Subject: Acoustic liquid handler for our screening labs

Hello,

We supply screening labs that lose sample and tips to pipetting. We want an acoustic liquid handler: a bench instrument that uses focused sound to throw 2.5 nL droplets from a source plate up into a second plate held upside down above it. Any source well must reach any destination well. We expect to sell 200 a year and want to build each for about 14,000 euros.

Both plates are 384-well SBS plates, 127.76 x 85.48 x 14.35 mm, wells at 4.5 mm. Source wells are 3.7 mm square and hold 20 to 55 µL. Their floor is 1 mm thick, its underside 1 mm above the plate's base. A filled plate weighs up to 100 g. Plates often arrive charged with static.

A person or robot sets both plates down from above, open side up, in front of the cabinet. They may press with 50 N anywhere on a plate. Leave at least 20 mm between plate and cabinet, and reach out no more than 150 mm. Lost power or air must never drop a plate. A powered door may not close with more than 25 N. We need an emergency stop at front and rear.

The cabinet may be 600 mm wide, 850 mm deep with its door shut and 1,050 mm high. Four people carry it, so 120 kg is the limit.

The labs have 100 to 240 V mains, Ethernet, air at 6 bar (6.35 mm tube), vacuum (9.5 mm tube) and a water cooler set to 22 °C (4 mm tubes). Purified water comes in 1 litre GL45 bottles. Rooms are at 15 to 30 °C.

The source plate must come back without drops underneath. Spilt water must stop the water supply and stay away from the main electronics. Staff wipe everything with 70% ethanol, and the source plate's seat must lift out without tools.

Regards,
Product management

# The design

**Four coordinates for any well**

Any well to any well means two coordinates for the source plate over the sound beam and two for the destination plate. The outer wells of a row lie 23 x 4.5 = 103.5 mm apart. If the beam moves along the rows, it travels 103.5 mm. The destination must then travel twice that, 207 mm, because opposite corners may have to meet.

I could fix the sound head and move the source plate both ways. The number of slides stays the same, but the source stage then has to carry a second slide with its motor and cable, above the water and under the loading hand. A head that moves sideways runs on a beam bolted straight to the base. So the source stage moves only in and out, the head moves sideways below it, and the destination moves both ways on a gantry. A fifth slide focuses the head up and down.

The source rails stand at ±140 mm and the gantry rails at ±230 mm, so one stage runs inside the other and both use one doorway. That gives a cabinet 538 mm wide. With rail blocks 60 mm long, beams of 170 and 280 mm give the head 110 mm and the destination 220 mm. The long beams of 440 mm give 380 mm.

Linear motors would drive these slides well, but five of them work against the 14,000 euros. I use NEMA 17 steppers with encoders and Tr8 screws of 8 mm lead. At 0.4 N·m and an assumed 40% efficiency they push with 2π x 0.4 / 0.008 x 0.4 = 126 N, against 30 N allowed for friction and acceleration. The focus screw has 2 mm lead. Its angle of 5.2° is just below the 5.7° friction angle of a greased thread, so it should hold the head without current. That needs a test.

The gantry stands on four steel posts, 25 mm thick and 308 mm long. Taken as plain cantilevers that share 30 N, they bend 0.02 mm, which is nothing beside a 3.7 mm well.

**Holding a plate upside down**

Plates arrive open side up, so the instrument has to turn the destination plate. A suction gripper is simple, but it drops the plate when the vacuum fails. I let springs do the holding: two press a rubber-faced jaw against the plate's flange and the plate against the nest's front wall. With 0.7 mm stainless wire, 8 mm outside and 10 coils, the rate is 70,000 x 0.7⁴ / (8 x 7.3³ x 10) = 0.54 N/mm. Squeezed 9.8 mm, the pair gives 10.6 N. With friction of only 0.2 at both edges that carries 4.2 N, against 1 N of plate.

Opening the jaw needs no actuator. In the last 5 mm of a stage's way out, a cross bar on the jaw's rods meets the door frame and stays behind while the stage goes on. The source stage uses the same jaw.

The gripper turns on a stainless shaft along the direction of travel, with a motor, a spring brake and a pin stop at each end of its half turn. A hand pressing 50 N some 60 mm off the axis makes 3 N·m, far above the brake's 0.25 N·m. Two ledges in the door frame therefore lie 1.5 mm under the carrier's edges and take over after about 1° of roll. The turning gripper sweeps a radius of 87 mm and passes about 9 mm above the drip tray's floor.

**Sound, water and charge**

A 2.5 nL drop is 0.17 mm across. At 10 MHz the wavelength in water is 0.15 mm, the right order. I buy a sealed transducer with a 13 mm element and a focus of 25.4 mm. Its face sits 18.5 mm below the nozzle's rim, so the focus lies 6.9 mm above the rim. The plate's floor counts as about 1.7 mm of water, and 20 to 55 µL stand 1.5 to 4.0 mm deep. That leaves a water gap of about 3.7 down to 1.2 mm. The focus slide has 18 mm, enough to follow this and to drop clear of the stage.

Water rises round the transducer and spills over the nozzle into a stainless basin. One pump channel feeds 60 ml/min and a second returns 100 ml/min, so the basin drains faster than it fills. An O-ring of 19 mm outside seals the basin on the transducer. Its groove is 18.4 mm wide, and a square mouth could nick the ring as the basin goes on, so a 0.5 mm chamfer opens the mouth to 19.4 mm. The acetal nozzle narrows to an 11 mm rim. The jaw presses the plate forward, which puts the outermost wells 34.1 mm from the middle of the seat's opening; there the nozzle clears the edge by 40.5 - 34.1 - 5.5 = 0.9 mm. On the way out, a slotted bar rises to 1 mm below the plate's floor and vacuum strips the water off.

Against static, two ioniser bars stand at the doorway, and a charged stainless grid between the plates steadies the flight. The plates face each other at 4.8 mm, with the 1.5 mm grid in the middle and 1.65 mm free on each side.

A tray and pipe lead drips to a sump in the base, where a leak sensor stops the pump. The sump has no drain, through which a slow leak could run out before the sensor sees it; it is wiped dry with a side cover off. Bottle, pump and filter stand behind it, over a second pocket that a channel under the rear bulkhead joins to the sump. Water stands up to about 4 mm high on level metal before it runs on. The pockets are 8 mm deep, so it reaches the sensor before it overflows, even if the base is 4 mm out of level over the 400 mm between. Together they hold 135,400 mm² x 8 mm = 1.08 litres, more than the bottle. Supply, computer, pulser and control board stand on a shelf at 690 mm, well above the bottle. The cabinet has the height for that.

**Door, frame and skin at 200 a year**

The door is a 3 mm aluminium sheet that an air cylinder lifts 100 mm. At 3 bar a bore of 8 mm pushes down with 15.1 N, and the door adds 2.4 N. A bore of 10 mm would give 23.6 N and break the 25 N limit with the door's weight. Upward the rod side gives 11.3 N, which is enough. A closed-centre valve leaves the door where it is when power fails.

The base is 25 mm aluminium tooling plate, milled, at about 21 kg. In steel it would weigh 62 kg and take the instrument to about 140 kg. Beams, carriages and brackets are milled from 6061. The two angle-shaped head brackets start as sawn angle, which saves milling them from block. Bulkheads, shelf, covers and the rear stop's bracket are laser-cut steel with one bend radius of 2 mm and open corners. Posts, nozzle and basin are turned.

The white front surround is 538 mm wide and 870 mm high. An injection mould of that size can't be paid back at 200 a year, so surround and control pod are cast in polyurethane in aluminium tools, with draft and threaded inserts. The blue front panel is PET, since acrylic crazes under ethanol.

Rails, motors, pump, valves, power supply, computer, pulser and the 22 mm stop switches are bought.

**Order of assembly**

Posts and feet go on the base, then the head's slides, the transducer in its basin and the tray. Source rails, stage and grid follow, then the gantry with its gripper. On each pair of rails, one lies against a milled edge; the other is tightened while the carriage runs along. The front comes as one unit with door and dryer, then the shelf, the rear bulkhead, the bottle and the covers. The source seat drops over two studs and a key pin last.

**Check against the brief**

- Size: met, 538 x 746 x 917 mm over button, couplings and screw heads.
- Mass: met by estimate. Base 21, sheet steel 40, posts 8 and the rest about 30 make roughly 100 kg; to be weighed.
- Any well to any well: met. The least spare travel is 3.2 mm, at each end of the head's slide.
- Plates in front: met, 29 mm from plate to cabinet and 130 mm reach.
- 50 N on a plate: met for strength. A corner press on one side bar of the carrier gives 50 x 82 / (16 x 4² / 6) = 96 MPa, the shaft's 10 mm journal sees 85 MPa, and the source stage about 10 MPa. Their metals yield at about 205, over 500 and about 110 MPa. Sag is to be tested.
- No dropped plate: met by the springs, at four times the plate's weight.
- Door force: met, about 18 N.
- Emergency stops: met. On the bulkhead the rear button would lie 100 mm inside the open rear bay, too deep for an emergency, so a bracket carries it out to the cabinet's rear edge. Both cut motors, pump, valves, pulser and grid; computer and display stay on.
- Services and bottle: met, with a supply for 100-240 V, an RJ45 socket, ports for 6.35, 9.5 and 4 mm tubes, a GL45 stopper and a 3 bar regulator in the valve block.
- Rooms at 15 to 30 °C: not shown. The cabinet's warming with the fan running is to be worked out, and droplets are to be tried at both ends.
- Droplet volume, the free water column and flight past static: to be tested.
- Dry source plate: missed. The slot is 106 mm long and the wells span 107 mm, while the nozzle's rim wets 103.5 + 11 = 114.5 mm. Along the travel it wets 67.5 + 11 = 78.5 mm, but the 12 mm bar in the seat's 81 mm opening lets the slot pass only 81 - 12 + 3.2 = 72.2 mm. Slot and bar must be reshaped to reach all of it through the opening of 123 x 81 mm. Along the travel that leaves 81 - 78.5 = 2.5 mm for wall and clearance together. As the jaw presses the plate forward, only 0.9 mm of it lies at the front and 1.6 mm at the back; the drying is then to be tested.
- Spills: electronics met; stopping the pump met by the pockets' depth under bottle, pump and filter, missed at the chiller's couplings, and to be tested elsewhere. A leak at the couplings can run down the light shield, which hangs 2.5 mm behind the base. The shield needs a lip that leads it into the rear pocket and clears the bottle.
- Cleaning: the source seat lifts straight off, met; how the painted faces stand up to ethanol is to be tested.
- Cost: not costed; the parts list has to be priced against the 14,000 euros before release. Screw drives, cast skins, sawn angle and laser-cut sheet serve it.

One weak spot remains. The stages move with the door open, so the doorway is a pinch point. While it is open, their drives run slowly and back off when blocked. A fifth of the current gives 126 / 5 = 25 N, the brief's limit for the door. Opening the jaws takes 2 x 0.54 x 15 = 16 N besides friction, so the last 5 mm outward get a third of the current, 42 N. In the first 5 mm inward the springs add their 16 N, while plate and cabinet are still at least 24 mm apart. The screws' efficiency is assumed. With the 5.7° friction angle above, their 20° lead angle gives 76%, and a fifth of the current pushes with 47 N, over the limit. It would then have to fall to about a tenth. So both pushes are to be measured and the currents set by them, and so is whether 25 N overcomes the friction.

The model below doesn't have the reshaped dryer and the shield's lip yet. Both hold up its release, and so does the stages' push until it is measured and brought within the limit. Next:

1. Measure the stages' push at the doorway and set their currents by it.
2. Reshape the dryer to reach the whole wet area and try it on wet plates.
3. Lead leaks at the chiller's couplings into the rear pocket.
4. Price the parts list against the 14,000 euros.

design.py (build123d, millimetres) builds the pieces and their assembly, and ends with product, the parts list, where each made piece names the folder of its shop programs. Its other words: bodies: what moves as one, the first standing still; joins: how the copies of a body hold; joints: a tree, each at 0 in the pose drawn; after: joints that move first; stops: copies that meet at the end of a range; couples: gears, screws, belts and cables; followers: pushed along until they touch; springs: their two ends; order: each copy with the way it comes from, and how far; show: about six seconds of the product at work; yearly: how many are made in a year; spec: the ratings, loads, sizes and flows of such a product; harnesses: wires and cables with their ends, holds and runs, cut to length. Part 1 of 3:

FILE: design.py
"""Acoustic liquid handler: a focused transducer throws 2.5 nL droplets from a source plate up into an inverted plate."""
from functools import cache
from math import radians, sqrt, tan

from build123d import *


X, Y, Z = Vector(1, 0, 0), Vector(0, 1, 0), Vector(0, 0, 1)
CUT = Mode.SUBTRACT
PITCH = {3: 0.5, 4: 0.7, 5: 0.8, 6: 1, 8: 1.25, 10: 1.5}
CLEAR = {3: 3.4, 4: 4.5, 5: 5.5, 8: 9}
LOOSE = {3: 4.2, 4: 5.5}  # where bent sheets or castings meet
CLINCH = {3: (4.2, 6.3, 1.5), 4: (5.4, 7.9, 2)}  # self-clinching nuts: hole, body, height
WASHER_T, TOOTHED_T, STUD_D = 0.5, {3: 0.4, 4: 0.5}, 4
COUNTERBORE = {3: 6.2, 4: 8, 5: 10, 8: 15}


def pm(half, middle=0):
    return middle - half, middle + half


def grid(us, vs):
    return [(u, v) for u in us for v in vs]


# Cabinet; its pieces have their origin on the bench, under the middle of the front face
HALF, HEIGHT, CORNER_R, WALL, DRAFT = 269, 915, 50, 5, 1
BACK, COVER_X, COVER_T, FRAME_T, BEND_R = 716, 266.5, 1.5, 2, 2
FOOT_H, BASE_T, BASE_HALF, BASE_Y = 20, 25, 258, (12, 712)
FLOOR = FOOT_H + BASE_T
FRONT_Y, REAR_Y, SHELF_Z = 16, 596, 690  # inner faces of the bulkheads, top of the shelf
PANEL_HALF, PANEL_Z, PANEL_R, PANEL_T = 180, 223, 21, 5
DOORWAY_HALF, DOORWAY_Z = 101, (258, 352)
VENT_X, VENT_Z, VENT_R, VENT_W, VENT_TOP, VENT_PITCH = 211, 193, 54, 6, 904, 95
GRILLE_HALF, GRILLE_PITCH, MESH_PITCH = 126, 6, 7
POD_X, POD_Z, POD_W, POD_H, POD_D, POD_R, POD_WALL = 169, 547, 104, 230, 22, 20, 4
LAMPS = grid([POD_X - 30], [647.5, 634.5, 621.5])
DISPLAY_Z, DISPLAY_W, DISPLAY_H = 584, 75, 24
STOP_Z, DISH_D, DISH_FLOOR_D, DISH_DEPTH, STOP_HOLE, STOP_TRAVEL = 491, 78, 48, 12, 22.3, 5
POD_BOARD_Y, POD_BOARD_Z, POD_BOARD = -12, 603, (84, 102)
CONTROL_BOARD, CONTROL_AT, STANDOFF = (200, 120), (0, 300), 8

# Latch of the bought stop switch; heights from its collar's underside
STEM_D, STEM_END, STOP_PLAY, LATCH_Z = 12, -10, 0.1, -4
BOLT_W, BOLT_X, BOLT_OUT, BARB_Z, BARB_LAND = 5, (1.5, 5.4), 1, 1, 0.5
POCKET_R, POCKET_LAND, RAMP, BACK_RAMP = 4, 2.1, 35, 60
RETURN_D, RETURN_WIRE, RETURN_L, LATCH_D, LATCH_WIRE, LATCH_L = 8, 0.7, 20, 3.5, 0.5, 9  # its springs as fitted

# Fixing points
FEET = grid(pm(230), (170, 667))
SURROUND_SCREWS = grid(pm(196), (90, 400, 860))
POD_SCREWS = grid(pm(28, POD_X), (444, 543))
POD_BOARD_SCREWS = grid(pm(14, POD_X), (560, 640))
POD_WINDOW = pm(20, POD_X), (470, 628)
FOOT_SCREWS = grid((-180, 0, 180), (FRONT_Y + 16, REAR_Y - 16))
SHELF_SCREWS = grid(pm(150), [SHELF_Z - 15])
BRACKET_X, BRACKET_Y = 247, 125
SIDE_SCREWS = [(BRACKET_Y, FLOOR + 20), (BRACKET_Y, SHELF_Z - 15), *grid([REAR_Y - 16], (FLOOR + 20, SHELF_Z - 15))]
TOP_SCREWS = grid(pm(250), (80, 380, 680))
REAR_COVER_SCREWS = grid(pm(250), (70, 215))
CONTROL_SCREWS = grid((-94, 0, 94), pm(54))

# Slides. Each has its own frame: travel along y, the motor toward +y, the top of the block at z = 0
BLOCK_L, BLOCK_W, BLOCK_SCREWS, RAIL_Z, RAIL_PITCH = 60, 32, grid(pm(12.5), pm(12.5)), -16, 40  # size 15 miniature profile rail
BEAM_W, BEAM_H, BEAM_END_SCREWS = 20, 30, grid([0], (-23, -39))
BEAM_Z = RAIL_Z - BEAM_H
RAIL_W, DATUM_H = 15, 2.5  # the edge that a driven rail lies against
BEAMS = {"Long": (440, range(-200, 201, RAIL_PITCH), 190), "Cross": (280, range(-120, 121, RAIL_PITCH), 100),
         "Head": (170, range(-60, 61, RAIL_PITCH), 40), "Focus": (78, pm(20), 8)}  # length, rail screws, mounting screws
LEAD_X, LEAD_Z, LEAD, FOCUS_LEAD = -35, -24, 8, 2  # Tr8 lead screws
END_T, CARRIAGE_T, NUT_T = 8, 10, 12
NUT_SCREWS, BRACKET_SCREWS = grid(pm(8, LEAD_X), [LEAD_Z]), grid(pm(8, LEAD_X), [0])
MOTOR_W, MOTOR_L, BRAKE_L, MOTOR_SCREWS = 42, 60, 18, grid(pm(15.5), pm(15.5))  # NEMA 17
PILOT_SEAT, END_SEAT, FLIP_SEAT = 22.1, 15.99, 21.99  # NEMA 17 pilot; N7 for F625 and F6900 bearings
SOURCE_X, SOURCE_Z, GANTRY_X, GANTRY_Z, BEAM_Y = 140, 262, 230, 399, 278
HEAD_Y, EJECT_Y, HEAD_REACH, FOCUS_Z, BASIN_Z = 157, 270, 40, 160, 200
POST_D, POST_THREADS, TOMMY_D, TOMMY_Z = 25, ((8, 20), (5, 13)), 5, pm(6, 115)
POST_SEAT, SPIGOT_D, SPIGOT_H = 14, 13.95, 3  # both ends of a post stand in bored seats
GRID_X, GRID_Z, GRID_T, INSULATOR_SCREWS = 170, 293.5, 1.5, grid([EJECT_Y - BEAM_Y], (-25, -38))
GRID_SPAN, GRID_SCREWS, TERMINAL_DROP = 220, grid(pm(120), pm(5)), 10

TRAY_HALF, TRAY_Y, TRAY_Z, TRAY_T, TRAY_FLOOR = 72, (71, 237), 221.5, 10, 3
TRAY_POSTS, TRAY_POST_D, TRAY_POST_THREADS = grid(pm(66), [84]), 16, ((8, 16), (4, 12))
PIPE_AT, PIPE_D, PIPE_WALL, PIPE_L = (0, 84), 12, 1, TRAY_Z + TRAY_FLOOR - FLOOR
SUMP, SUMP_DEPTH, BOTTLE_PAD_D = (pm(115), (50, 440)), 8, 76
REAR_SUMP, SUMP_CHANNEL = (pm(215), (592, 708)), (pm(15, -65), (420, 612))  # leaks under bottle, pump and filter run to the same sensor

# Screwed saddles that hold the moving and hanging bundles, each in its host's frame
BASE_TIES, HANGING_TIES, HOSE_TIES = grid((-25, 20, 65), [480]), [(-100, BEAM_Y)], grid([60], (440, 150))
LOOP_Y, BRIDGE_TIE, SADDLE_TIE, WATER_TIE, COAX_TIE = 83, [(-120, 0)], [(12, 16)], [(0, 95)], [(0, 75)]

# Nests. Origin: on the carrier's top, under the middle of the plate's rear edge
PLATE_L, PLATE_W, PLATE_H, FLANGE_H, WELL_PITCH = 127.76, 85.48, 14.35, 2.41, 4.5  # SBS plate, 384 wells
NEST_L, NEST_W, NEST_Y, NEST_FLOOR, NEST_H, LEAD_IN = 128.4, 86.2, -42.4, 4, 8, 1  # SBS nest
CORNERS_L = 128.1  # SBS nest at its corner posts, which place the plate lengthwise
LOAD_Y, FLIP_Y, BLOCK_Y = -29, 166, 117  # the origin when out and when turning over; the blocks behind it
STAGE_HALF, STAGE_FRONT, STUDS = 96.5, -101, grid(pm(85), [NEST_Y])
INSERT_Y, NOTCHES, NOTCH_PITCH, NOTCH_W, NOTCH_DEPTH = pm(52, NEST_Y), 7, 17.5, 15, 2.5
KEY_PIN = [(76, NEST_Y + 5)]  # the insert seats one way only
OPENING = pm(69), pm(48, NEST_Y)  # room for the nozzle under the outer wells
JAW_W, JAW_T, JAW_OPEN, JAW_SHUT, RODS, ROD_L = 60, 8, 5, -0.8, grid(pm(20), [9]), 50
PAD_T, PAD_SQUEEZE, ROD_D, ROD_THREAD = 2, 0.2, 5.92, (3, 9)
GUIDE_Y, GUIDE_HALF, GUIDE_H, GUIDE_SCREWS, CATCH_T = (33, 57), 71, 18, grid(pm(62), [45]), 3
SPRING_WIRE, SPRING_D, SPRING_COILS, SPRING_FREE, SPRING_L = 0.7, 8, 10, 35, GUIDE_Y[0] - JAW_T
CARRIER_HALF, CARRIER_FRONT, CARRIER_REAR, CARRIER_T = 76, -99, 66, 4
NEST_SCREWS, SHAFT_SCREWS = [*grid(pm(56), [-92.5]), *grid(pm(70.5), [-30])], grid([0], (18, 28))
FLIP_Z, FLAT_Z, FLIP_TOP, FLIP_BLOCK_Y, FLIP_PLATE_Y, EAR_X = 321, 3.5, 22, (79, 105), (139, 147), 32
CROSS_PIN_Y, STOP_PINS, ARM_SCREWS = 72, grid(pm(17), [-4]), grid([0], pm(17))

# Head; heights from the basin's underside
CASE_D, LENS_Z, TIP_Z, BASIN_D, BASIN_FLOOR, PLENUM_D = 16, 40, 58.5, 60, 28, 23
NOZZLE_THREAD, NOZZLE_FOOT, RELIEF_R, RELIEF_W = 24, 21, 11.3, 2  # M24x1
CASE_FLANGE, CASE_END, SMA_END = (22, 3), -10, -18  # the transducer; it focuses 25.4 above its face
TIP_R, TIP_H = 5.5, 3
GLAND_D, GLAND_W, GLAND_LEAD, OVERFLOW_D, OVERFLOW_Z = 18.4, 2, 0.5, 4.2, 37  # O-ring 16 x 1.5
PORT_X, PORT_Y, PORT_Z, BASIN_SCREWS = 7, 27.5, 18, grid(pm(22), [0])
SPOT_FACE, PORT_THREAD, PORT_DEPTHS, DRAIN_Y, DRAIN = 9, (5, 5), (10, 21), 18.5, (5.5, 13)

# Door, dryer and rear bay
DOOR_Y, DOOR_T, DOOR_Z, DOOR_STROKE, CLEVIS_Z = 22, 3, (254, 394), 100, 386
PORTAL_Y = (28, LOAD_Y + JAW_OPEN + JAW_T + ROD_L)
DOOR_GUIDE_X, DOOR_GUIDE_Z, CYLINDER_SCREWS = 117, (265, 365, 465), [(-8, 520), (8, 640)]
GAUGE_Z, REST_Z, PORTAL_GAP = GRID_Z - GRID_T - 0.5, FLIP_Z + FLAT_Z - 1.5, 2.5
MAGNET_X, MAGNET_Z, MAGNET_D = 84, 387, 6
ION_X, ION_Z, ION_T = pm(98), (249.5, 362.5), 11
SLIDE_SCREWS, DRYER_SCREWS, DRYER_Y, DRYER_Z, DRYER_LIFT = [(-17, 188), (17, 228)], grid(pm(7.5), [230]), (52, 64), (222, 261), 15
BOTTLE_X, BOTTLE_Y, BOTTLE_H, CADDY_Z = -140, 661, 225, (110, 190)
CADDY_SCREWS = grid(pm(54, BOTTLE_X), [130])
LEVEL_AT, UNION_AT, FILTER_AT, CHILLER_AT = (BOTTLE_X, 85), (-25, 150), (25, 150), grid([200], (175, 215))
VACUUM_X = 213
INLET_AT, EARTH_AT, FAN_AT, REAR_STOP_AT = (-190, 790), (-130, 790), (0, 835), (170, 835)
FAN_SCREWS = grid(pm(52.5, FAN_AT[0]), pm(52.5, FAN_AT[1]))
REAR_STOP_Y, REAR_STOP_SCREWS = BACK - 16, grid([REAR_STOP_AT[0] - 13], pm(17, REAR_STOP_AT[1]))
REAR_STOP_GROMMET = (REAR_STOP_AT[0], REAR_STOP_AT[1] - 47)


def on(point, way=Z, across=None):
    return Location(Plane(point, x_dir=across or (Y if way.X else X), z_dir=way))


def up(points, z):
    return [on((x, y, z)) for x, y in points]


def down(points, z):
    return [on((x, y, z), -Z) for x, y in points]


def front(points, y):
    return [on((x, y, z), -Y) for x, z in points]


def rear(points, y):
    return [on((x, y, z), Y) for x, z in points]


def beside(points, x, side=1):
    return [on((side * x, y, z), X * side) for y, z in points]


def within(frame, spots):
    return [frame * spot for spot in spots]


def behind(spots, grip):
    return [spot * on((0, 0, -grip), -Z) for spot in spots]


# Bought units: width, length, height and place
UNITS = {"Power supply": (115, 215, 50, on((-175, 440, SHELF_Z))),
         "Computer": (130, 100, 50, on((0, 540, SHELF_Z))),
         "RF unit": (110, 170, 60, on((175, 440, SHELF_Z))),
         "HV module": (50, 30, 20, on((-170, REAR_Y, 282), -Y)),
         "Air valves": (80, 50, 36, on((-20, REAR_Y, 620), -Y)),
         "Vacuum valve": (36, 40, 28, on((VACUUM_X, REAR_Y + FRAME_T, 520), Y)),
         "Water trap": (50, 30, 50, on((VACUUM_X, REAR_Y + FRAME_T, 150), Y)),
         "Pump": (56, 56, 80, on((110, REAR_Y + FRAME_T, 100), Y)),
         "Leak sensor": (20, 20, 12, on((-70, 300, FLOOR - SUMP_DEPTH))),
         "Door switch": (20, 14, 10, on((MAGNET_X, PORTAL_Y[1], MAGNET_Z), Y)),
         "Plate sensor": (20, 20, 24, on((39, PORTAL_Y[1], MAGNET_Z), Y))}
REAR_UNITS = ("HV module", "Air valves", "Vacuum valve", "Water trap", "Pump")
STUBS = {"Air valves": (6.35, -16), "Vacuum valve": (9.5, 28), "Water trap": (4, -16)}  # bore and foot of a port


# Their sockets: pins, and the mouth in the unit's own frame
SOCKETS = {"Computer": (4, on((-30, -50, 25), -Y)), "RF unit": (3, on((0, -85, 25), -Y)), "HV module": (2, on((10, 15, 11), Y)),
           "Air valves": (4, on((-20, -25, 16), -Y)), "Vacuum valve": (2, on((0, 0, 0), -Z)), "Pump": (2, on((0, 0, 0), -Z)),
           "Plate sensor": (3, on((0, -10, 12), -Y)), "Ion bar": (2, on((110, 0, 0), X))}
MOTOR_SOCKET, HOME_SOCKET = on((0, -MOTOR_W / 2, 50), -Y), on((MOTOR_W / 2, 0, 50), X)
SOCKET_TURN = {"Cross motor": 180, "Flip motor": -90}
USB_A, USB_B, RF_OUT = on((30, -50, 25), -Y), on((-55, -15, 40), -X), on((-30, -93, 25), -Y)
FRONT_RUN, LEFT_RUN, RIGHT_RUN, AIR_RUN, BUNDLE_Z, TIE_FLOOR = 207, -105, 100, 133, 9, 2
GROMMETS = [(FRONT_RUN, 90), (-165, BEAM_Y), (LEFT_RUN, 568), (RIGHT_RUN, 568)]


def flange_holes(unit):
    wide, long = UNITS[unit][:2]
    return grid(pm(wide / 2 + 6), pm(long / 2 - 15) if long > 90 else [0])


def unit_screws(*units, z=2):
    return [spot for unit in units for spot in within(UNITS[unit][3], up(flange_holes(unit), z))]


# Features
def box(xs, ys, zs, mode=Mode.ADD):
    with Locations((min(xs), min(ys), min(zs))):
        Box(*(abs(b - a) for a, b in (xs, ys, zs)), align=Align.MIN, mode=mode)


def rect(us, vs, r=0, mode=Mode.ADD):
    with Locations((sum(us) / 2, sum(vs) / 2)):
        size = abs(us[1] - us[0]), abs(vs[1] - vs[0])
        RectangleRounded(*size, r, mode=mode) if r else Rectangle(*size, mode=mode)


def upright(y):
    """A sketch plane in x and z; it is extruded toward the front."""
    return Plane.XZ.offset(-y)


def slab(plane, us, vs, r, thick, mode=Mode.ADD, taper=0):
    with BuildSketch(plane) as outline:
        rect(us, vs, r)
    extrude(outline.sketch, thick, taper=taper, mode=mode)


def pegs(spots, d, long, mode=Mode.ADD):
    with Locations(*spots):
        Cylinder(d / 2, long, align=(Align.CENTER, Align.CENTER, Align.MIN), mode=mode)


def bosses(spots, d, long):
    with Locations(*spots):
        Cone(d / 2, d / 2 - long * tan(radians(DRAFT)), long, align=(Align.CENTER, Align.CENTER, Align.MIN))


def disc(d, zs, mode=Mode.ADD):
    pegs([Pos(0, 0, zs[0])], d, zs[1] - zs[0], mode)


def hexagon(flats, zs, mode=Mode.ADD):
    with BuildSketch(Plane.XY.offset(zs[0])) as outline:
        RegularPolygon(flats / 2, 6, major_radius=False)
    extrude(outline.sketch, zs[1] - zs[0], mode=mode)


def turned(*profile):
    with BuildSketch(Plane.XZ) as half:
        Polygon(*profile, align=None)
    revolve(half.sketch, Axis.Z)


def holes(spots, d, depth=None):
    with Locations(*spots):
        Hole(d / 2, depth)


def tapped(spots, d, depth):
    holes(spots, d, depth)
    holes(spots, round(d - PITCH[d] + 0.01, 1), depth + 3 * PITCH[d])


def counterbored(spots, d, depth=4):
    with Locations(*spots):
        CounterBoreHole(CLEAR[d] / 2, COUNTERBORE[d] / 2, depth)


def socket(pins, mouth):
    with Locations(mouth):
        Box(2.5 * pins + 2.8, 6.2, 11, mode=CUT)  # JST XH


def pan(plane, us, vs, t, *flanges):
    """Sheet on the plane. A flange is (way in the plane, place of its outer face, height); corners stay open."""
    with BuildPart() as p:
        box(us, vs, (0, t))
        for way, face, high in flanges:
            edge = max(way.dot(Vector(u, v)) for u, v in grid(us, vs))
            span = vs if way.X else us
            middle = (Y if way.X else X) * (sum(span) / 2)
            face *= way.X + way.Y
            with BuildSketch(Plane(middle, x_dir=way, z_dir=way.cross(Z))) as section:
                Polygon((edge, 0), (face, 0), (face, high), (face - t, high), (face - t, t), (edge, t), align=None)
                fillet(section.vertices().sort_by_distance((face, 0, 0))[0], BEND_R + t)
                fillet(section.vertices().sort_by_distance((face - t, t, 0))[0], BEND_R)
            extrude(amount=(span[1] - span[0]) / 2, both=True)
    add(plane * p.part)


# Where the slides stand
def stroke(beam):
    return BEAMS[beam][0] - BLOCK_L


SOURCE_RAILS = [Pos(x, BEAM_Y, SOURCE_Z) for x in pm(SOURCE_X)]
GANTRY_RAILS = [Pos(x, BEAM_Y, GANTRY_Z) for x in pm(GANTRY_X)]
CROSS_RAIL = on((0, FLIP_Y + BLOCK_Y, GANTRY_Z + BEAM_Z), -Z, -Y)
HEAD_RAIL = on((0, HEAD_Y, FLOOR - BEAM_Z), Z, Y)
FOCUS_RAIL = on((0, EJECT_Y - HEAD_REACH, FOCUS_Z + stroke("Focus") / 2), Y)
SOURCE_POSTS, GANTRY_POSTS = (grid(pm(x), pm(BEAMS["Long"][2], BEAM_Y)) for x in (SOURCE_X, GANTRY_X))


def beam_screws(beam):
    return up(grid([0], pm(BEAMS[beam][2])), RAIL_Z)


def carriage_holes(block, driven=True, sunk=True):
    for d, points, depth in ((3, BLOCK_SCREWS, 3.5), (4, BRACKET_SCREWS, 4))[:1 + driven]:
        spots = within(block, up(points, CARRIAGE_T))
        counterbored(spots, d, depth) if sunk else holes(spots, CLEAR[d])


# Cabinet
FRONT_PLANE = Plane((0, FRONT_Y - FRAME_T, 0), x_dir=-X, z_dir=Y)
REAR_PLANE = upright(REAR_Y + FRAME_T)
SHELF_PLANE = Plane((0, 0, SHELF_Z), x_dir=-X, z_dir=-Z)
TOP_PLANE = Plane((0, 0, HEIGHT), x_dir=-X, z_dir=-Z)
CADDY_PLANE = Plane((BOTTLE_X, REAR_Y + FRAME_T, 0), x_dir=-X, z_dir=Y)
GRID_PLANE = Plane((0, 0, 0), x_dir=-X, z_dir=-Z)
INSIDE_X = COVER_X - COVER_T


def side_nuts(points):
    return [spot for side in pm(1) for spot in behind(beside(points, INSIDE_X, side), FRAME_T)]


COVER_NUTS = behind(up(TOP_SCREWS, HEIGHT) + rear(REAR_COVER_SCREWS, BACK), 2 * COVER_T)
CLINCHED = {"Front bulkhead": {4: front(SHELF_SCREWS + grid(pm(DOOR_GUIDE_X), DOOR_GUIDE_Z), FRONT_Y - FRAME_T),
                               3: front(CYLINDER_SCREWS, FRONT_Y - FRAME_T)},
            "Rear bulkhead": {4: rear(SHELF_SCREWS + FAN_SCREWS, REAR_Y + FRAME_T) + front(CADDY_SCREWS, REAR_Y) + side_nuts(SIDE_SCREWS[2:])
                              + behind(unit_screws(*REAR_UNITS), 2 + FRAME_T)},
            "Shelf": {4: behind(unit_screws("Power supply", "Computer", "RF unit"), 2 + FRAME_T) + side_nuts(SIDE_SCREWS[1:2])
                      + up(HANGING_TIES + HOSE_TIES, SHELF_Z)},
            "Cover bracket": {4: behind(beside([(0, SIDE_SCREWS[0][1] - FLOOR)], INSIDE_X - BRACKET_X), FRAME_T)},
            "Stop bracket": {4: rear(REAR_STOP_SCREWS, REAR_Y + 2 * FRAME_T)},
            "Left cover": {3: [spot for spot in COVER_NUTS if spot.position.X < 0]},
            "Right cover": {3: [spot for spot in COVER_NUTS if spot.position.X > 0]}}


def clinch_holes(piece):
    for d, spots in CLINCHED[piece].items():
        holes(spots, CLINCH[d][0], 3)


def side_plane(side):
    return Plane((side * COVER_X, 0, 0), x_dir=Y * -side, z_dir=X * -side)


@cache
def make_base():
    with BuildPart() as p:
        slab(Plane.XY.offset(FOOT_H), pm(BASE_HALF), BASE_Y, 22, BASE_T)
        with BuildSketch(Plane.XY.offset(FLOOR)):  # the sumps, with pads for the head's beam, the tray's posts and the bottle
            for pocket in (SUMP, REAR_SUMP, SUMP_CHANNEL):
                rect(*pocket, 10)
            rect(pm(BEAMS["Head"][0] / 2), pm(BEAM_W / 2, HEAD_Y), 3, CUT)
            with Locations(*TRAY_POSTS):
                Circle(TRAY_POST_D / 2 + 2, mode=CUT)
            with Locations((BOTTLE_X, BOTTLE_Y)):
                Circle(BOTTLE_PAD_D / 2, mode=CUT)
        extrude(amount=-SUMP_DEPTH, mode=CUT)
        holes(up(FEET, FLOOR), 10)
        counterbored(down(SOURCE_POSTS + GANTRY_POSTS + TRAY_POSTS, FOOT_H), 8, 9)
        holes(up(SOURCE_POSTS + GANTRY_POSTS, FLOOR), POST_SEAT, SPIGOT_H + 1)
        tapped(up(FOOT_SCREWS + BASE_TIES + grid(pm(BRACKET_X), pm(12, BRACKET_Y)), FLOOR) + unit_screws("Leak sensor", z=0), 4, 12)
        tapped(up(grid(pm(BEAMS["Head"][2]), [HEAD_Y]), FLOOR), 5, 10)
    return p.part


def vent_band(wide):
    """The U that the vent slots follow round the panel."""
    for grow, mode in ((wide / 2, Mode.ADD), (-wide / 2, CUT)):
        rect(pm(VENT_X + grow), (VENT_Z - grow, 2 * HEIGHT), VENT_R + grow, mode)


@cache
def make_surround():
    with BuildPart() as p:
        slab(Plane.XY.offset(FLOOR), pm(HALF), (0, BACK), CORNER_R, HEIGHT - FLOOR)
        fillet(p.edges().filter_by(Plane.XY), 2)
        slab(Plane.XY, pm(HALF - WALL), (WALL, BACK), CORNER_R - WALL, HEIGHT - WALL, CUT)
        split(bisect_by=upright(CORNER_R - 1))
        draft(p.faces().filter_by(Axis.Z).sort_by(Axis.Z)[-2], upright(WALL), -DRAFT)
        slab(upright(PANEL_T + WALL), pm(PANEL_HALF + 6), (PANEL_Z - 6, HEIGHT - 2), 2, WALL)
        slab(upright(PANEL_T), pm(PANEL_HALF + 1.5), (PANEL_Z - 1.5, 2 * HEIGHT), PANEL_R + 1.5, PANEL_T, CUT, -DRAFT)
        slab(upright(FRONT_Y), pm(DOORWAY_HALF + 9), (DOORWAY_Z[0] - 9, DOORWAY_Z[1] + 9), 12, FRONT_Y, CUT)
        slab(upright(FRONT_Y), *POD_WINDOW, 8, FRONT_Y, CUT)
        with BuildSketch(upright(1)):
            vent_band(VENT_W)
        extrude(amount=1, mode=CUT)
        with BuildSketch(upright(WALL)):
            vent_band(VENT_W)
            for zs in [(VENT_TOP, 3 * HEIGHT), *(pm(3, 342.5 + k * VENT_PITCH) for k in range(6)), (246, 258)]:
                rect(pm(HALF), zs, mode=CUT)
            for xs in (pm(GRILLE_HALF), *(pm(3.5, x) for x in pm(153))):
                rect(xs, pm(VENT_W, VENT_Z), mode=CUT)
            rect((0, HALF), pm(POD_H / 2 + 15, POD_Z), mode=CUT)
        extrude(amount=WALL, mode=CUT)
        with BuildSketch(upright(2.5)):
            with Locations((0, VENT_Z)), GridLocations(GRILLE_PITCH, 0, 2 * GRILLE_HALF // GRILLE_PITCH - 1, 1):
                Rectangle(2, VENT_W)
        extrude(amount=WALL, mode=CUT)
        bosses(rear(SURROUND_SCREWS, WALL), 12, FRONT_Y - FRAME_T - WALL)
        holes(rear(SURROUND_SCREWS, FRONT_Y - FRAME_T), 5, 8)
        holes(rear(POD_SCREWS, 0), LOOSE[4])
    return p.part


@cache
def make_panel():
    with BuildPart() as p:
        with BuildSketch(upright(PANEL_T)):
            rect(pm(PANEL_HALF), (PANEL_Z, 2 * HEIGHT), PANEL_R)
            rect(pm(HALF), (HEIGHT, 3 * HEIGHT), mode=CUT)
            rect(pm(DOORWAY_HALF), DOORWAY_Z, 8, CUT)
            rect(*POD_WINDOW, 8, CUT)
        extrude(amount=PANEL_T)
        holes(rear(POD_SCREWS[:2], 0), LOOSE[4])
    return p.part


@cache
def make_vent_strip():
    with BuildPart() as p:
        with BuildSketch(upright(0.5)):
            vent_band(14)
            rect((GRILLE_HALF - 3, HALF), (0, VENT_TOP + 4), mode=Mode.INTERSECT)
            with BuildLine(mode=Mode.PRIVATE) as row:
                FilletPolyline((GRILLE_HALF + 3, VENT_Z), (VENT_X, VENT_Z), (VENT_X, VENT_TOP - 3), radius=VENT_R)
            count = int(row.wire().length / MESH_PITCH)
            with Locations(*[row.wire() @ (k / count) for k in range(count + 1)]):
                Circle(2.25, mode=CUT)
        extrude(amount=1)
    return p.part


@cache
def make_pod():
    with BuildPart() as p:
        slab(upright(0), pm(POD_W / 2, POD_X), pm(POD_H / 2, POD_Z), POD_R, POD_D, taper=DRAFT)
        fillet(p.edges().group_by(Axis.Y)[0], 2)
        slab(upright(0), pm(POD_W / 2 - POD_WALL, POD_X), pm(POD_H / 2 - POD_WALL, POD_Z), POD_R - POD_WALL, POD_D - POD_WALL, CUT, DRAFT)
        bosses(rear(POD_SCREWS, POD_WALL - POD_D), 11, POD_D - POD_WALL)
        holes(rear(POD_SCREWS, 0), 5, 8)
        bosses(rear(POD_BOARD_SCREWS, POD_WALL - POD_D), 8.5, POD_D - POD_WALL + POD_BOARD_Y)
        holes(rear(POD_BOARD_SCREWS, POD_BOARD_Y), 4, 5)
        holes(front(LAMPS, -POD_D), 8.4)
        box(pm(DISPLAY_W / 2, POD_X), (-POD_D, 0), pm(DISPLAY_H / 2, DISPLAY_Z), CUT)
        with Locations(*front([(POD_X, STOP_Z)], -POD_D)):
            CounterBoreHole(DISH_D / 2 - 2.8, DISH_D / 2 + 0.2, 2)
    return p.part


DISH_OUTSIDE = [(DISH_D / 2 - 3, -DISH_DEPTH - 2), (DISH_D / 2 - 3, -2), (DISH_D / 2, -2), (DISH_D / 2, 0)]
DISH_INSIDE = [(DISH_D / 2 - 0.5, 0), (DISH_D / 2 - 5, -2), (DISH_FLOOR_D / 2, -DISH_DEPTH), (STOP_HOLE / 2, -DISH_DEPTH), (STOP_HOLE / 2, -DISH_DEPTH - 2)]


@cache
def make_stop_dish():
    with BuildPart() as p:
        turned(*DISH_OUTSIDE, *DISH_INSIDE)  # IEC 60947 hole for a 22 mm switch
    return p.part


@cache
def make_pod_board():
    with BuildPart() as p:
        slab(Plane.XY, pm(POD_BOARD[0] / 2), pm(POD_BOARD[1] / 2), 8, 1.6)
        holes(up([(x - POD_X, z - POD_BOARD_Z) for x, z in POD_BOARD_SCREWS], 0), 3.2)
    return p.part


@cache
def make_control_board():
    with BuildPart() as p:
        slab(Plane.XY, pm(CONTROL_BOARD[0] / 2), pm(CONTROL_BOARD[1] / 2), 3, 1.6)
        holes(up(CONTROL_SCREWS, 0), 3.2)
    return p.part


@cache
def make_front_bulkhead():
    with BuildPart() as p:
        pan(FRONT_PLANE, pm(232), (FLOOR + 7, 900), FRAME_T, (X, 239, 25), (-X, -239, 25), (-Y, FLOOR, 28))
        slab(upright(FRONT_Y), pm(DOORWAY_HALF + 1), (DOORWAY_Z[0] - 1, DOORWAY_Z[1] + 1), 8, FRAME_T, CUT)
        slab(upright(FRONT_Y), *POD_WINDOW, 8, FRAME_T, CUT)
        for x in (*range(-180, -110, 15), *range(120, 190, 15)):
            slab(upright(FRONT_Y), pm(4, x), (730, 840), 3, FRAME_T, CUT)
        holes(rear(SURROUND_SCREWS, FRONT_Y) + up(FOOT_SCREWS, FLOOR), LOOSE[4], 3)
        holes(rear(POD_SCREWS, FRONT_Y), 10, 3)  # the pod's screws come out through these
        clinch_holes("Front bulkhead")
    return p.part


@cache
def make_rear_bulkhead():
    with BuildPart() as p:
        pan(REAR_PLANE, pm(BASE_HALF), (FLOOR + 7, HEIGHT - 7), FRAME_T, (X, INSIDE_X, 28), (-X, -INSIDE_X, 28), (-Y, FLOOR, 28))
        for x in range(-45, 46, 10):
            slab(REAR_PLANE, pm(3, FAN_AT[0] + x), pm(round(sqrt(57**2 - x**2)), FAN_AT[1]), 2, FRAME_T, CUT)
        slab(REAR_PLANE, pm(14, INLET_AT[0]), pm(24, INLET_AT[1]), 1, FRAME_T, CUT)  # C14 inlet module
        slab(REAR_PLANE, pm(10), pm(9, SHELF_Z + 25), 1, FRAME_T, CUT)  # RJ45
        holes(front([LEVEL_AT, UNION_AT, FILTER_AT], REAR_Y), 12.2, 3)
        holes([UNITS[unit][3] for unit in REAR_UNITS[1:]], 16, 3)
        holes(front([REAR_STOP_GROMMET], REAR_Y), 30, 3)
        holes(front(REAR_STOP_SCREWS, REAR_Y), CLEAR[4], 3)
        holes(up(FOOT_SCREWS, FLOOR), LOOSE[4], 3)
        holes(front([EARTH_AT], REAR_Y), STUD_D, 3)
        clinch_holes("Rear bulkhead")
    return p.part


@cache
def make_shelf():
    with BuildPart() as p:
        pan(SHELF_PLANE, pm(232), (56, 566), FRAME_T, (X, INSIDE_X, 25), (-X, -INSIDE_X, 25), (-Y, FRONT_Y, 25), (Y, REAR_Y, 25))
        holes(rear(SHELF_SCREWS, FRONT_Y), LOOSE[4])
        clinch_holes("Shelf")
        holes(within(Pos(*CONTROL_AT), up(CONTROL_SCREWS, SHELF_Z)), CLINCH[3][0])
        holes(up(GROMMETS, SHELF_Z), 30)
    return p.part


@cache
def make_side_cover(side):
    with BuildPart() as p:
        pan(side_plane(side), sorted((-side * CORNER_R, -side * (BACK - 7))), (FLOOR, HEIGHT - 7), COVER_T,
            (Y, HEIGHT - COVER_T, 26), (X * -side, -side * (BACK - COVER_T), 26))
        holes(beside(SIDE_SCREWS, COVER_X, side), LOOSE[4], 3)
        clinch_holes("Left cover" if side < 0 else "Right cover")
    return p.part


@cache
def make_top_cover():
    with BuildPart() as p:
        pan(TOP_PLANE, pm(COVER_X), (CORNER_R, BACK - 7), COVER_T, (Y, BACK, 20))
        holes(up(TOP_SCREWS, HEIGHT), LOOSE[3])
    return p.part


@cache
def make_light_shield():  # shades the bottle against algae
    with BuildPart() as p:
        slab(upright(BACK), pm(COVER_X - 3), (FLOOR, 240), 4, COVER_T)
        holes(rear(REAR_COVER_SCREWS, BACK), LOOSE[3])
        holes(rear(CHILLER_AT, BACK), 12.2)
    return p.part


@cache
def make_cover_bracket():
    with BuildPart() as p:
        pan(Plane.XY, (-10, 5), pm(20), FRAME_T, (X, INSIDE_X - BRACKET_X, 30))
        holes(up(grid([0], pm(12)), 0), LOOSE[4])
        clinch_holes("Cover bracket")
    return p.part


@cache
def make_caddy():  # takes a 1 litre GL45 bottle
    with BuildPart() as p:
        pan(CADDY_PLANE, pm(62), (CADDY_Z[0], CADDY_Z[1] - 10), FRAME_T, (Y, CADDY_Z[1], 95))
        holes(up([(BOTTLE_X, BOTTLE_Y)], CADDY_Z[1]), 104)
        holes(rear(CADDY_SCREWS, REAR_Y), CLEAR[4])
    return p.part


@cache
def make_stop_bracket():  # brings the rear stop out to the cabinet's edge
    with BuildPart() as p:
        pan(Plane((REAR_STOP_AT[0] - 28, 0, 0), x_dir=Y, z_dir=X), (REAR_Y + FRAME_T + 7, REAR_STOP_Y - 7), pm(26, REAR_STOP_AT[1]), FRAME_T,
            (X, REAR_STOP_Y, 54), (-X, REAR_Y + FRAME_T, 54))
        holes(rear([REAR_STOP_AT], REAR_STOP_Y), STOP_HOLE, 3)
        clinch_holes("Stop bracket")
    return p.part


# Door and dryer
@cache
def make_door():
    with BuildPart() as p:
        slab(upright(DOOR_Y + DOOR_T / 2), pm(DOOR_GUIDE_X - 7.3), DOOR_Z, 3, DOOR_T)
        holes(rear([(0, CLEVIS_Z)], DOOR_Y), CLEAR[3])
        holes(rear([(MAGNET_X, MAGNET_Z)], DOOR_Y), MAGNET_D + 0.1)
    return p.part


@cache
def make_door_guide():
    with BuildPart() as p:
        box((-13, 7), pm(DOOR_Y - FRONT_Y), pm(115))
        box((-13, -7), pm(DOOR_T / 2 + 0.25), pm(115), CUT)
        holes(rear([(0, z - DOOR_GUIDE_Z[1]) for z in DOOR_GUIDE_Z], 0), CLEAR[4])
    return p.part


@cache
def make_door_frame():
    """Its cross bar stops a source plate that sits too high for the grid; two ledges bear the carrier under a loading hand."""
    wide, narrow = pm(STAGE_HALF + PORTAL_GAP), pm(CARRIER_HALF + PORTAL_GAP)
    with BuildPart() as p:
        with BuildSketch(upright(PORTAL_Y[1])):
            rect(pm(125), (178, 400), 5)
            rect(wide, (DOORWAY_Z[0], GAUGE_Z), 3, CUT)
            rect(wide, (305, REST_Z - 5), 3, CUT)
            rect(narrow, (REST_Z, DOORWAY_Z[1] + 2), 3, CUT)
            rect(pm(CARRIER_HALF - 8), pm(10, REST_Z), mode=CUT)
            rect(pm(12), (376, 420), 3, CUT)
        extrude(amount=PORTAL_Y[1] - PORTAL_Y[0])
        holes(rear(grid(pm(DOOR_GUIDE_X), DOOR_GUIDE_Z[:2]), 0), CLEAR[4])
        holes(rear(SLIDE_SCREWS + grid(ION_X, ION_Z), 0), 3)
        holes(unit_screws("Plate sensor", "Door switch"), 4)
    return p.part


@cache
def make_dryer_bar():
    middle = sum(DRYER_Y) / 2
    with BuildPart() as p:
        box(pm(55), DRYER_Y, DRYER_Z)
        with BuildSketch(Plane((0, middle, DRYER_Z[1]))):
            SlotOverall(106, 3.2)
        extrude(amount=-7, mode=CUT)
        holes(down([(0, middle)], DRYER_Z[0]), 5)
        holes(down([(0, middle)], DRYER_Z[0]), 6, 8)
        holes(rear(DRYER_SCREWS, middle), CLEAR[3])
    return p.part


# Slides
def post_length(rail_z):
    return rail_z + BEAM_Z - FLOOR


@cache
def make_post(rail_z):
    long = post_length(rail_z)
    with BuildPart() as p:
        disc(POST_D, (0, long))
        disc(SPIGOT_D, (-SPIGOT_H, long + SPIGOT_H))
        tapped(down([(0, 0)], -SPIGOT_H), *POST_THREADS[0])
        tapped(up([(0, 0)], long + SPIGOT_H), *POST_THREADS[1])
        holes(beside(grid([0], TOMMY_Z), 0), TOMMY_D)  # for a tommy bar, then for a tie
    return p.part


@cache
def make_beam(beam, driven=True):
    """A follower's beam has no edge: its rail is tightened while the carriage is run along the driven one."""
    long, rail_screws, mount = BEAMS[beam]
    with BuildPart() as p:
        box(pm(BEAM_W / 2), pm(long / 2), (BEAM_Z, RAIL_Z))
        tapped(up(grid([0], rail_screws), RAIL_Z), 3, 6)
        counterbored(beam_screws(beam), 5, 8)
        if driven:
            box((-BEAM_W / 2, -RAIL_W / 2), pm(long / 2), (RAIL_Z, RAIL_Z + DATUM_H))
            tapped(front(BEAM_END_SCREWS, -long / 2) + rear(BEAM_END_SCREWS, long / 2), 4, 10)
        if beam == "Long":
            holes(down(grid([0], pm(mount)), BEAM_Z), POST_SEAT, SPIGOT_H + 1)
            holes(beside(INSULATOR_SCREWS, 0), 4)
    return p.part


def end_plate(reach):
    """It stands above the rail, and stops the block. It is tightened with the nut run up to it, which centres the screw."""
    slab(upright(END_T), (LEAD_X - 22, reach), pm(MOTOR_W / 2, LEAD_Z), 2, END_T)
    holes(rear(BEAM_END_SCREWS, 0), CLEAR[4])


def motor_seat(x, z, y):
    holes(rear([(x, z)], y), PILOT_SEAT)
    holes(within(on((x, y, z), Y), up(MOTOR_SCREWS, 0)), CLEAR[3])


# The home sensor lies beside the block's way and sees its steel body 5 before the stop
SENSOR_X, SENSOR_Y, SENSOR_Z, SENSOR_T = BLOCK_W / 2 + 1, END_T / 2, -8, 5.5


@cache
def make_motor_plate():
    with BuildPart() as p:
        end_plate(SENSOR_X)
        motor_seat(LEAD_X, LEAD_Z, 0)
        tapped(beside([(SENSOR_Y, SENSOR_Z)], SENSOR_X), 3, 8)
    return p.part


@cache
def make_bearing_plate():
    with BuildPart() as p:
        end_plate(BLOCK_W / 2)
        holes(rear([(LEAD_X, LEAD_Z)], 0), END_SEAT)
    return p.part


@cache
def make_nut_bracket():
    with BuildPart() as p:
        box(pm(14, LEAD_X), pm(NUT_T / 2), (LEAD_Z - 13, 0))
        holes(rear([(LEAD_X, LEAD_Z)], 0), 10.5)
        holes(rear(NUT_SCREWS, 0), 3)
        tapped(up(BRACKET_SCREWS, 0), 4, 12)
    return p.part


# Source stage and grippers
@cache
def make_source_stage():
    with BuildPart() as p:
        with BuildSketch() as outline:
            rect(pm(STAGE_HALF), (STAGE_FRONT, BLOCK_Y))
            rect(pm(SOURCE_X + 18), pm(28, BLOCK_Y))
            fillet(outline.vertices(), 8)
            rect(*OPENING, 8, CUT)
        extrude(amount=-CARRIAGE_T)
        for x in pm(SOURCE_X):
            carriage_holes(Pos(x, BLOCK_Y, -CARRIAGE_T), driven=x > 0)
        holes(up(STUDS, 0), 6)
        holes(up(KEY_PIN, 0), PIN_SEAT)
        holes(up(GUIDE_SCREWS, 0), 4)
    return p.part


def nest_pocket():
    """SBS nest: ledges, walls with a lead-in, relieved corners, a gap for the jaw and a dimple at A1."""
    walls = pm(CORNERS_L / 2), pm(NEST_W / 2, NEST_Y)
    box(*walls, (NEST_FLOOR, NEST_H), CUT)
    chamfer(faces().sort_by(Axis.Z)[-1].inner_wires()[0].edges(), LEAD_IN)
    slab(Plane.XY.offset(NEST_FLOOR), pm(NEST_L / 2), pm(32, NEST_Y), 2.5, NEST_H, CUT)
    pegs(up(grid(*walls), NEST_FLOOR), 6.5, NEST_H, CUT)
    slab(Plane.XY, pm(61.5), pm(40.5, NEST_Y), 6, NEST_H, CUT)
    box(pm(JAW_W / 2 + 2), pm(20), (0, NEST_H), CUT)
    holes(up([(-69, -9)], NEST_H), 2.5, 1)


@cache
def make_source_insert():
    with BuildPart() as p:
        with BuildSketch() as outline:
            rect(pm(73), INSERT_Y)
            rect(pm(95), pm(11, NEST_Y))
            fillet(outline.vertices(), 6)
        extrude(amount=NEST_H)
        nest_pocket()
        slab(Plane.XY, *OPENING, 8, 2.5, CUT)
        with BuildSketch(Plane((0, INSERT_Y[0], NEST_H))), GridLocations(NOTCH_PITCH, 0, NOTCHES, 1):
            RectangleRounded(NOTCH_W, 10, 2.5)
        extrude(amount=-NOTCH_DEPTH, mode=CUT)
        holes(up(STUDS, 0), 10)
        holes(down(KEY_PIN, 0), 5, 5)
    return p.part


STUD_FOOT = [(2.6, -8), (3.015, -7), (3.015, 0), (4.9, 0)]
STUD_HEAD = [(4.9, 1), (4.25, 3), (4.25, 11.5), (3, 13)]  # only the short land locates, so a tilted insert lifts off
NECK_R, NECK_Z, NECK_W = 3.25, 7.5, 2


@cache
def make_locating_stud():
    with BuildPart() as p:
        with BuildSketch(Plane.XZ):
            Polygon((0, STUD_FOOT[0][1]), *STUD_FOOT, *STUD_HEAD, (0, STUD_HEAD[-1][1]), align=None)
            rect((NECK_R, 6), (NECK_Z, NECK_Z + NECK_W), mode=CUT)
        revolve(axis=Axis.Z)
    return p.part


@cache
def make_jaw():
    with BuildPart() as p:
        slab(upright(JAW_T), pm(JAW_W / 2), (1, 15), 2, JAW_T - PAD_T)
        counterbored(front(RODS, PAD_T), 3, 3.2)
    return p.part


@cache
def make_jaw_pad():
    with BuildPart() as p:
        slab(upright(PAD_T), pm(JAW_W / 2 - 1), (2, 14), 1, PAD_T)
    return p.part


@cache
def make_jaw_rod():
    with BuildPart() as p:
        disc(ROD_D, (0, ROD_L))
        tapped(down([(0, 0)], 0) + up([(0, 0)], ROD_L), *ROD_THREAD)
    return p.part


@cache
def make_jaw_guide():
    with BuildPart() as p:
        slab(Plane.XY, pm(GUIDE_HALF), GUIDE_Y, 2, GUIDE_H)
        holes(front(RODS, 0), 6)
        counterbored(up(GUIDE_SCREWS, GUIDE_H), 4)
    return p.part


@cache
def make_spring(fitted, d=SPRING_D, wire=SPRING_WIRE):
    with BuildPart() as p:
        disc(d, (0, fitted))
        Hole(d / 2 - wire)
    return p.part


@cache
def make_catch(stage_half):  # its ends meet the door frame in line with the rods
    with BuildPart() as p:
        slab(upright(CATCH_T), pm(stage_half + 8), pm(7, RODS[0][1]), 2, CATCH_T)
        holes(rear(RODS, 0), CLEAR[3])
    return p.part


@cache
def make_carrier():
    with BuildPart() as p:
        slab(Plane.XY, pm(CARRIER_HALF), (CARRIER_FRONT, CARRIER_REAR), 6, -CARRIER_T)
        slab(Plane.XY, pm(60), pm(39, NEST_Y), 6, -CARRIER_T, CUT)
        holes(up(NEST_SCREWS, 0), 3)
        holes(up(GUIDE_SCREWS, 0), 4)
        holes(up(SHAFT_SCREWS, 0), CLEAR[4])
    return p.part


@cache
def make_gripper_nest():
    with BuildPart() as p:
        slab(Plane.XY, pm(CARRIER_HALF), (CARRIER_FRONT, 10), 6, NEST_H)
        nest_pocket()
        holes(up(NEST_SCREWS, 0), CLEAR[3])
    return p.part


# Flip head; origin on the flip axis, level with the plate's rear edge
JOURNAL, PIN_SEAT = 9.97, 3.98  # slides into the bearings, with retaining compound; tight on a 4 m6 dowel
CLIP_Y, CLIP_R, CLIP_W = FLIP_BLOCK_Y[1] + 1.5, 4, 1.1
SHAFT_PROFILE = [(8, 5), (8, 76), (6.5, 76), (6.5, FLIP_BLOCK_Y[0] - 1.5), (JOURNAL / 2, FLIP_BLOCK_Y[0] - 1.5), (JOURNAL / 2, 121.5), (4.5, 122)]


@cache
def make_flip_shaft():
    with BuildPart() as p:
        with BuildSketch():
            Polygon((0, 5), *SHAFT_PROFILE, (0, SHAFT_PROFILE[-1][1]), align=None)
            rect((CLIP_R, 6), (CLIP_Y, CLIP_Y + CLIP_W), mode=CUT)  # DIN 6799 groove
        revolve(axis=Axis.Y)
        box(pm(10), (0, CARRIER_REAR + 1), (FLAT_Z, 10), CUT)
        holes(up(SHAFT_SCREWS, 0), 4)
        holes(beside([(CROSS_PIN_Y, 0)], 0), PIN_SEAT)
    return p.part


def hanger(ys, drop):
    """A plate that hangs under the cross carriage by two ears."""
    with BuildSketch(upright(ys[1])) as outline:
        rect(pm(22), (-drop, FLIP_TOP))
        rect(pm(EAR_X + 6), (FLIP_TOP - 8, FLIP_TOP))
        fillet([v for v in outline.vertices() if abs(v.X) < EAR_X], 5.5)
    extrude(outline.sketch, ys[1] - ys[0])
    holes(ear_screws(ys), CLEAR[4])


def ear_screws(ys):
    return down(grid(pm(EAR_X), [sum(ys) / 2]), FLIP_TOP - 8)


@cache
def make_flip_block():
    with BuildPart() as p:
        hanger(FLIP_BLOCK_Y, 18)
        holes(rear([(0, 0)], FLIP_BLOCK_Y[0]), FLIP_SEAT)
        holes(front(STOP_PINS, FLIP_BLOCK_Y[0]), PIN_SEAT)
    return p.part


@cache
def make_flip_motor_plate():
    with BuildPart() as p:
        hanger(FLIP_PLATE_Y, MOTOR_W / 2)
        motor_seat(0, 0, FLIP_PLATE_Y[0])
    return p.part


@cache
def make_cross_carriage():
    with BuildPart() as p:
        slab(Plane.XY.offset(FLIP_TOP), pm(EAR_X + 6), (FLIP_BLOCK_Y[0], 210), 3, CARRIAGE_T)
        carriage_holes(on((0, BLOCK_Y, FLIP_TOP + CARRIAGE_T), -Z, -Y))
        holes(ear_screws(FLIP_BLOCK_Y) + ear_screws(FLIP_PLATE_Y) + up([(0, BLOCK_Y + LOOP_Y)], FLIP_TOP), 4)
    return p.part


@cache
def make_bridge():
    with BuildPart() as p:
        box(pm(GANTRY_X + 18), pm(25), (0, CARRIAGE_T))
        for x in pm(GANTRY_X):
            carriage_holes(Pos(x, 0, 0), driven=x > 0)
        holes(up(grid(pm(BEAMS["Cross"][2]), [0]), 0), 5)
        holes(up(ARM_SCREWS + BRIDGE_TIE, 0), 4)
    return p.part


ARM_T = 3


@cache
def make_cable_arm():
    with BuildPart() as p:
        slab(Plane.XY, pm(12), (-25, 95), 3, ARM_T)
        holes(up(ARM_SCREWS, 0), CLEAR[4])
        holes(up([(0, LOOP_Y)], 0), 4)
    return p.part


# Acoustic head
# Saddle and bracket are cut from angle; their outer faces are milled square, which leaves the shoulders
SADDLE_HALF, SADDLE_LEGS, FOCUS_LEGS, HEAD_XS, SHOULDER = 25, (80, 120), (150, 75), (-52, 32), 2
SADDLE_Y = EJECT_Y - HEAD_REACH + BEAM_Z - HEAD_Y


@cache
def make_head_saddle():
    with BuildPart() as p:
        box(pm(SADDLE_HALF), (SADDLE_Y + SHOULDER - SADDLE_LEGS[0], SADDLE_Y), (0, CARRIAGE_T))
        box(pm(SADDLE_HALF), (SADDLE_Y - CARRIAGE_T, SADDLE_Y), (0, SADDLE_LEGS[1] - SHOULDER))
        box((BEAM_W / 2, SADDLE_HALF), (SADDLE_Y, SADDLE_Y + SHOULDER), (44, 112))  # sets the focus beam upright
        carriage_holes(Rot(0, 0, 90), sunk=False)
        holes(within(Pos(-HEAD_RAIL.position) * FOCUS_RAIL, beam_screws("Focus")), 5)
        holes(rear(SADDLE_TIE, SADDLE_Y), 4)
    return p.part


@cache
def make_focus_bracket():
    foot = SHOULDER - FOCUS_LEGS[1]
    with BuildPart() as p:
        box(HEAD_XS, (-HEAD_REACH, FOCUS_LEGS[0] - SHOULDER - HEAD_REACH), (-CARRIAGE_T, 0))
        box(HEAD_XS, (-HEAD_REACH, CARRIAGE_T - HEAD_REACH), (foot, 0))
        box((BLOCK_W / 2, HEAD_XS[1]), (-HEAD_REACH - SHOULDER, -HEAD_REACH), (foot, SHOULDER))  # lies against the block's side
        box(HEAD_XS, (-HEAD_REACH, 5 - HEAD_REACH), (0, SHOULDER))  # keeps spilt water off the rail
        carriage_holes(on((0, -HEAD_REACH, FOCUS_Z - BASIN_Z), Y), sunk=False)
        Hole(CASE_D / 2 + 0.5)
        holes(up(BASIN_SCREWS, 0), CLEAR[4])
        holes(up(WATER_TIE + COAX_TIE, 0), 4)
    return p.part


BORE_R, FLANGE_R, GLAND_Z = CASE_D / 2 + 0.05, CASE_FLANGE[0] / 2 + 0.2, CASE_FLANGE[1]
BASIN_INSIDE = [(BASIN_D / 2 - 3, 41), (BASIN_D / 2 - 3, BASIN_FLOOR), (NOZZLE_THREAD / 2, BASIN_FLOOR), (PLENUM_D / 2, BASIN_FLOOR - 0.5),
                (PLENUM_D / 2, 14), (BORE_R, 14), (BORE_R, GLAND_Z + GLAND_W)]
BASIN_RECESS = [(GLAND_D / 2, GLAND_Z + GLAND_W), (GLAND_D / 2, GLAND_Z + GLAND_LEAD), (GLAND_D / 2 + GLAND_LEAD, GLAND_Z),
                (FLANGE_R, GLAND_Z), (FLANGE_R, 0)]


@cache
def make_basin():
    with BuildPart() as p:
        turned((BASIN_D / 2, 0), (BASIN_D / 2, 41), *BASIN_INSIDE, *BASIN_RECESS)
        disc(NOZZLE_THREAD, (NOZZLE_FOOT - 2, BASIN_FLOOR), CUT)
        for port, depth in zip(rear(grid(pm(PORT_X), [PORT_Z]), PORT_Y), PORT_DEPTHS):  # drain, inlet
            pegs([port], SPOT_FACE, 5, CUT)
            holes([port], *PORT_THREAD)
            holes([port], 4.2, depth)
        holes(up([(-PORT_X, DRAIN_Y)], BASIN_FLOOR), *DRAIN)
        with Locations((-PORT_X, DRAIN_Y, BASIN_FLOOR - DRAIN[1])):
            Cone(0, DRAIN[0] / 2, 0.3 * DRAIN[0], align=(Align.CENTER, Align.CENTER, Align.MAX), mode=CUT)
        holes(rear([(0, OVERFLOW_Z)], BASIN_D / 2), OVERFLOW_D, 5)
        tapped(down(BASIN_SCREWS, 0), 4, 12)
    return p.part


NOZZLE_CONE = TIP_Z - TIP_H - round((13 - TIP_R) / tan(radians(30)), 1)
NOZZLE_OUTSIDE = [(RELIEF_R, NOZZLE_FOOT), (NOZZLE_THREAD / 2, NOZZLE_FOOT + 0.7), (NOZZLE_THREAD / 2, BASIN_FLOOR),
                  (13, BASIN_FLOOR), (13, NOZZLE_CONE), (TIP_R, TIP_Z - TIP_H), (TIP_R, TIP_Z)]
NOZZLE_INSIDE = [(3, TIP_Z), (3, 54.2), (5.5, 52.7), (5.5, 44.4), (9.5, 42), (9.5, NOZZLE_FOOT)]  # three drills


@cache
def make_nozzle():
    with BuildPart() as p:
        with BuildSketch(Plane.XZ):
            Polygon(*NOZZLE_OUTSIDE, *NOZZLE_INSIDE, align=None)
            rect((RELIEF_R, BASIN_D), (BASIN_FLOOR - RELIEF_W, BASIN_FLOOR), mode=CUT)
        revolve(axis=Axis.Z)
    return p.part

@cache
def make_drip_tray():
    with BuildPart() as p:
        slab(Plane.XY, pm(TRAY_HALF), TRAY_Y, 3, TRAY_T)
        slab(Plane.XY.offset(TRAY_FLOOR), pm(60), (TRAY_Y[0] + 2, TRAY_Y[1] - 2), 8, TRAY_T, CUT)
        counterbored(up(TRAY_POSTS, TRAY_T), 4)
        holes(up([PIPE_AT], 0), PIPE_D + 0.1)
    return p.part


@cache
def make_tray_post():
    with BuildPart() as p:
        disc(TRAY_POST_D, (0, TRAY_Z - FLOOR))
        tapped(down([(0, 0)], 0), *TRAY_POST_THREADS[0])
        tapped(up([(0, 0)], TRAY_Z - FLOOR), *TRAY_POST_THREADS[1])
    return p.part


@cache
def make_drain_pipe():
    with BuildPart() as p:
        disc(PIPE_D, (0, PIPE_L))
        Hole(PIPE_D / 2 - PIPE_WALL)
    return p.part
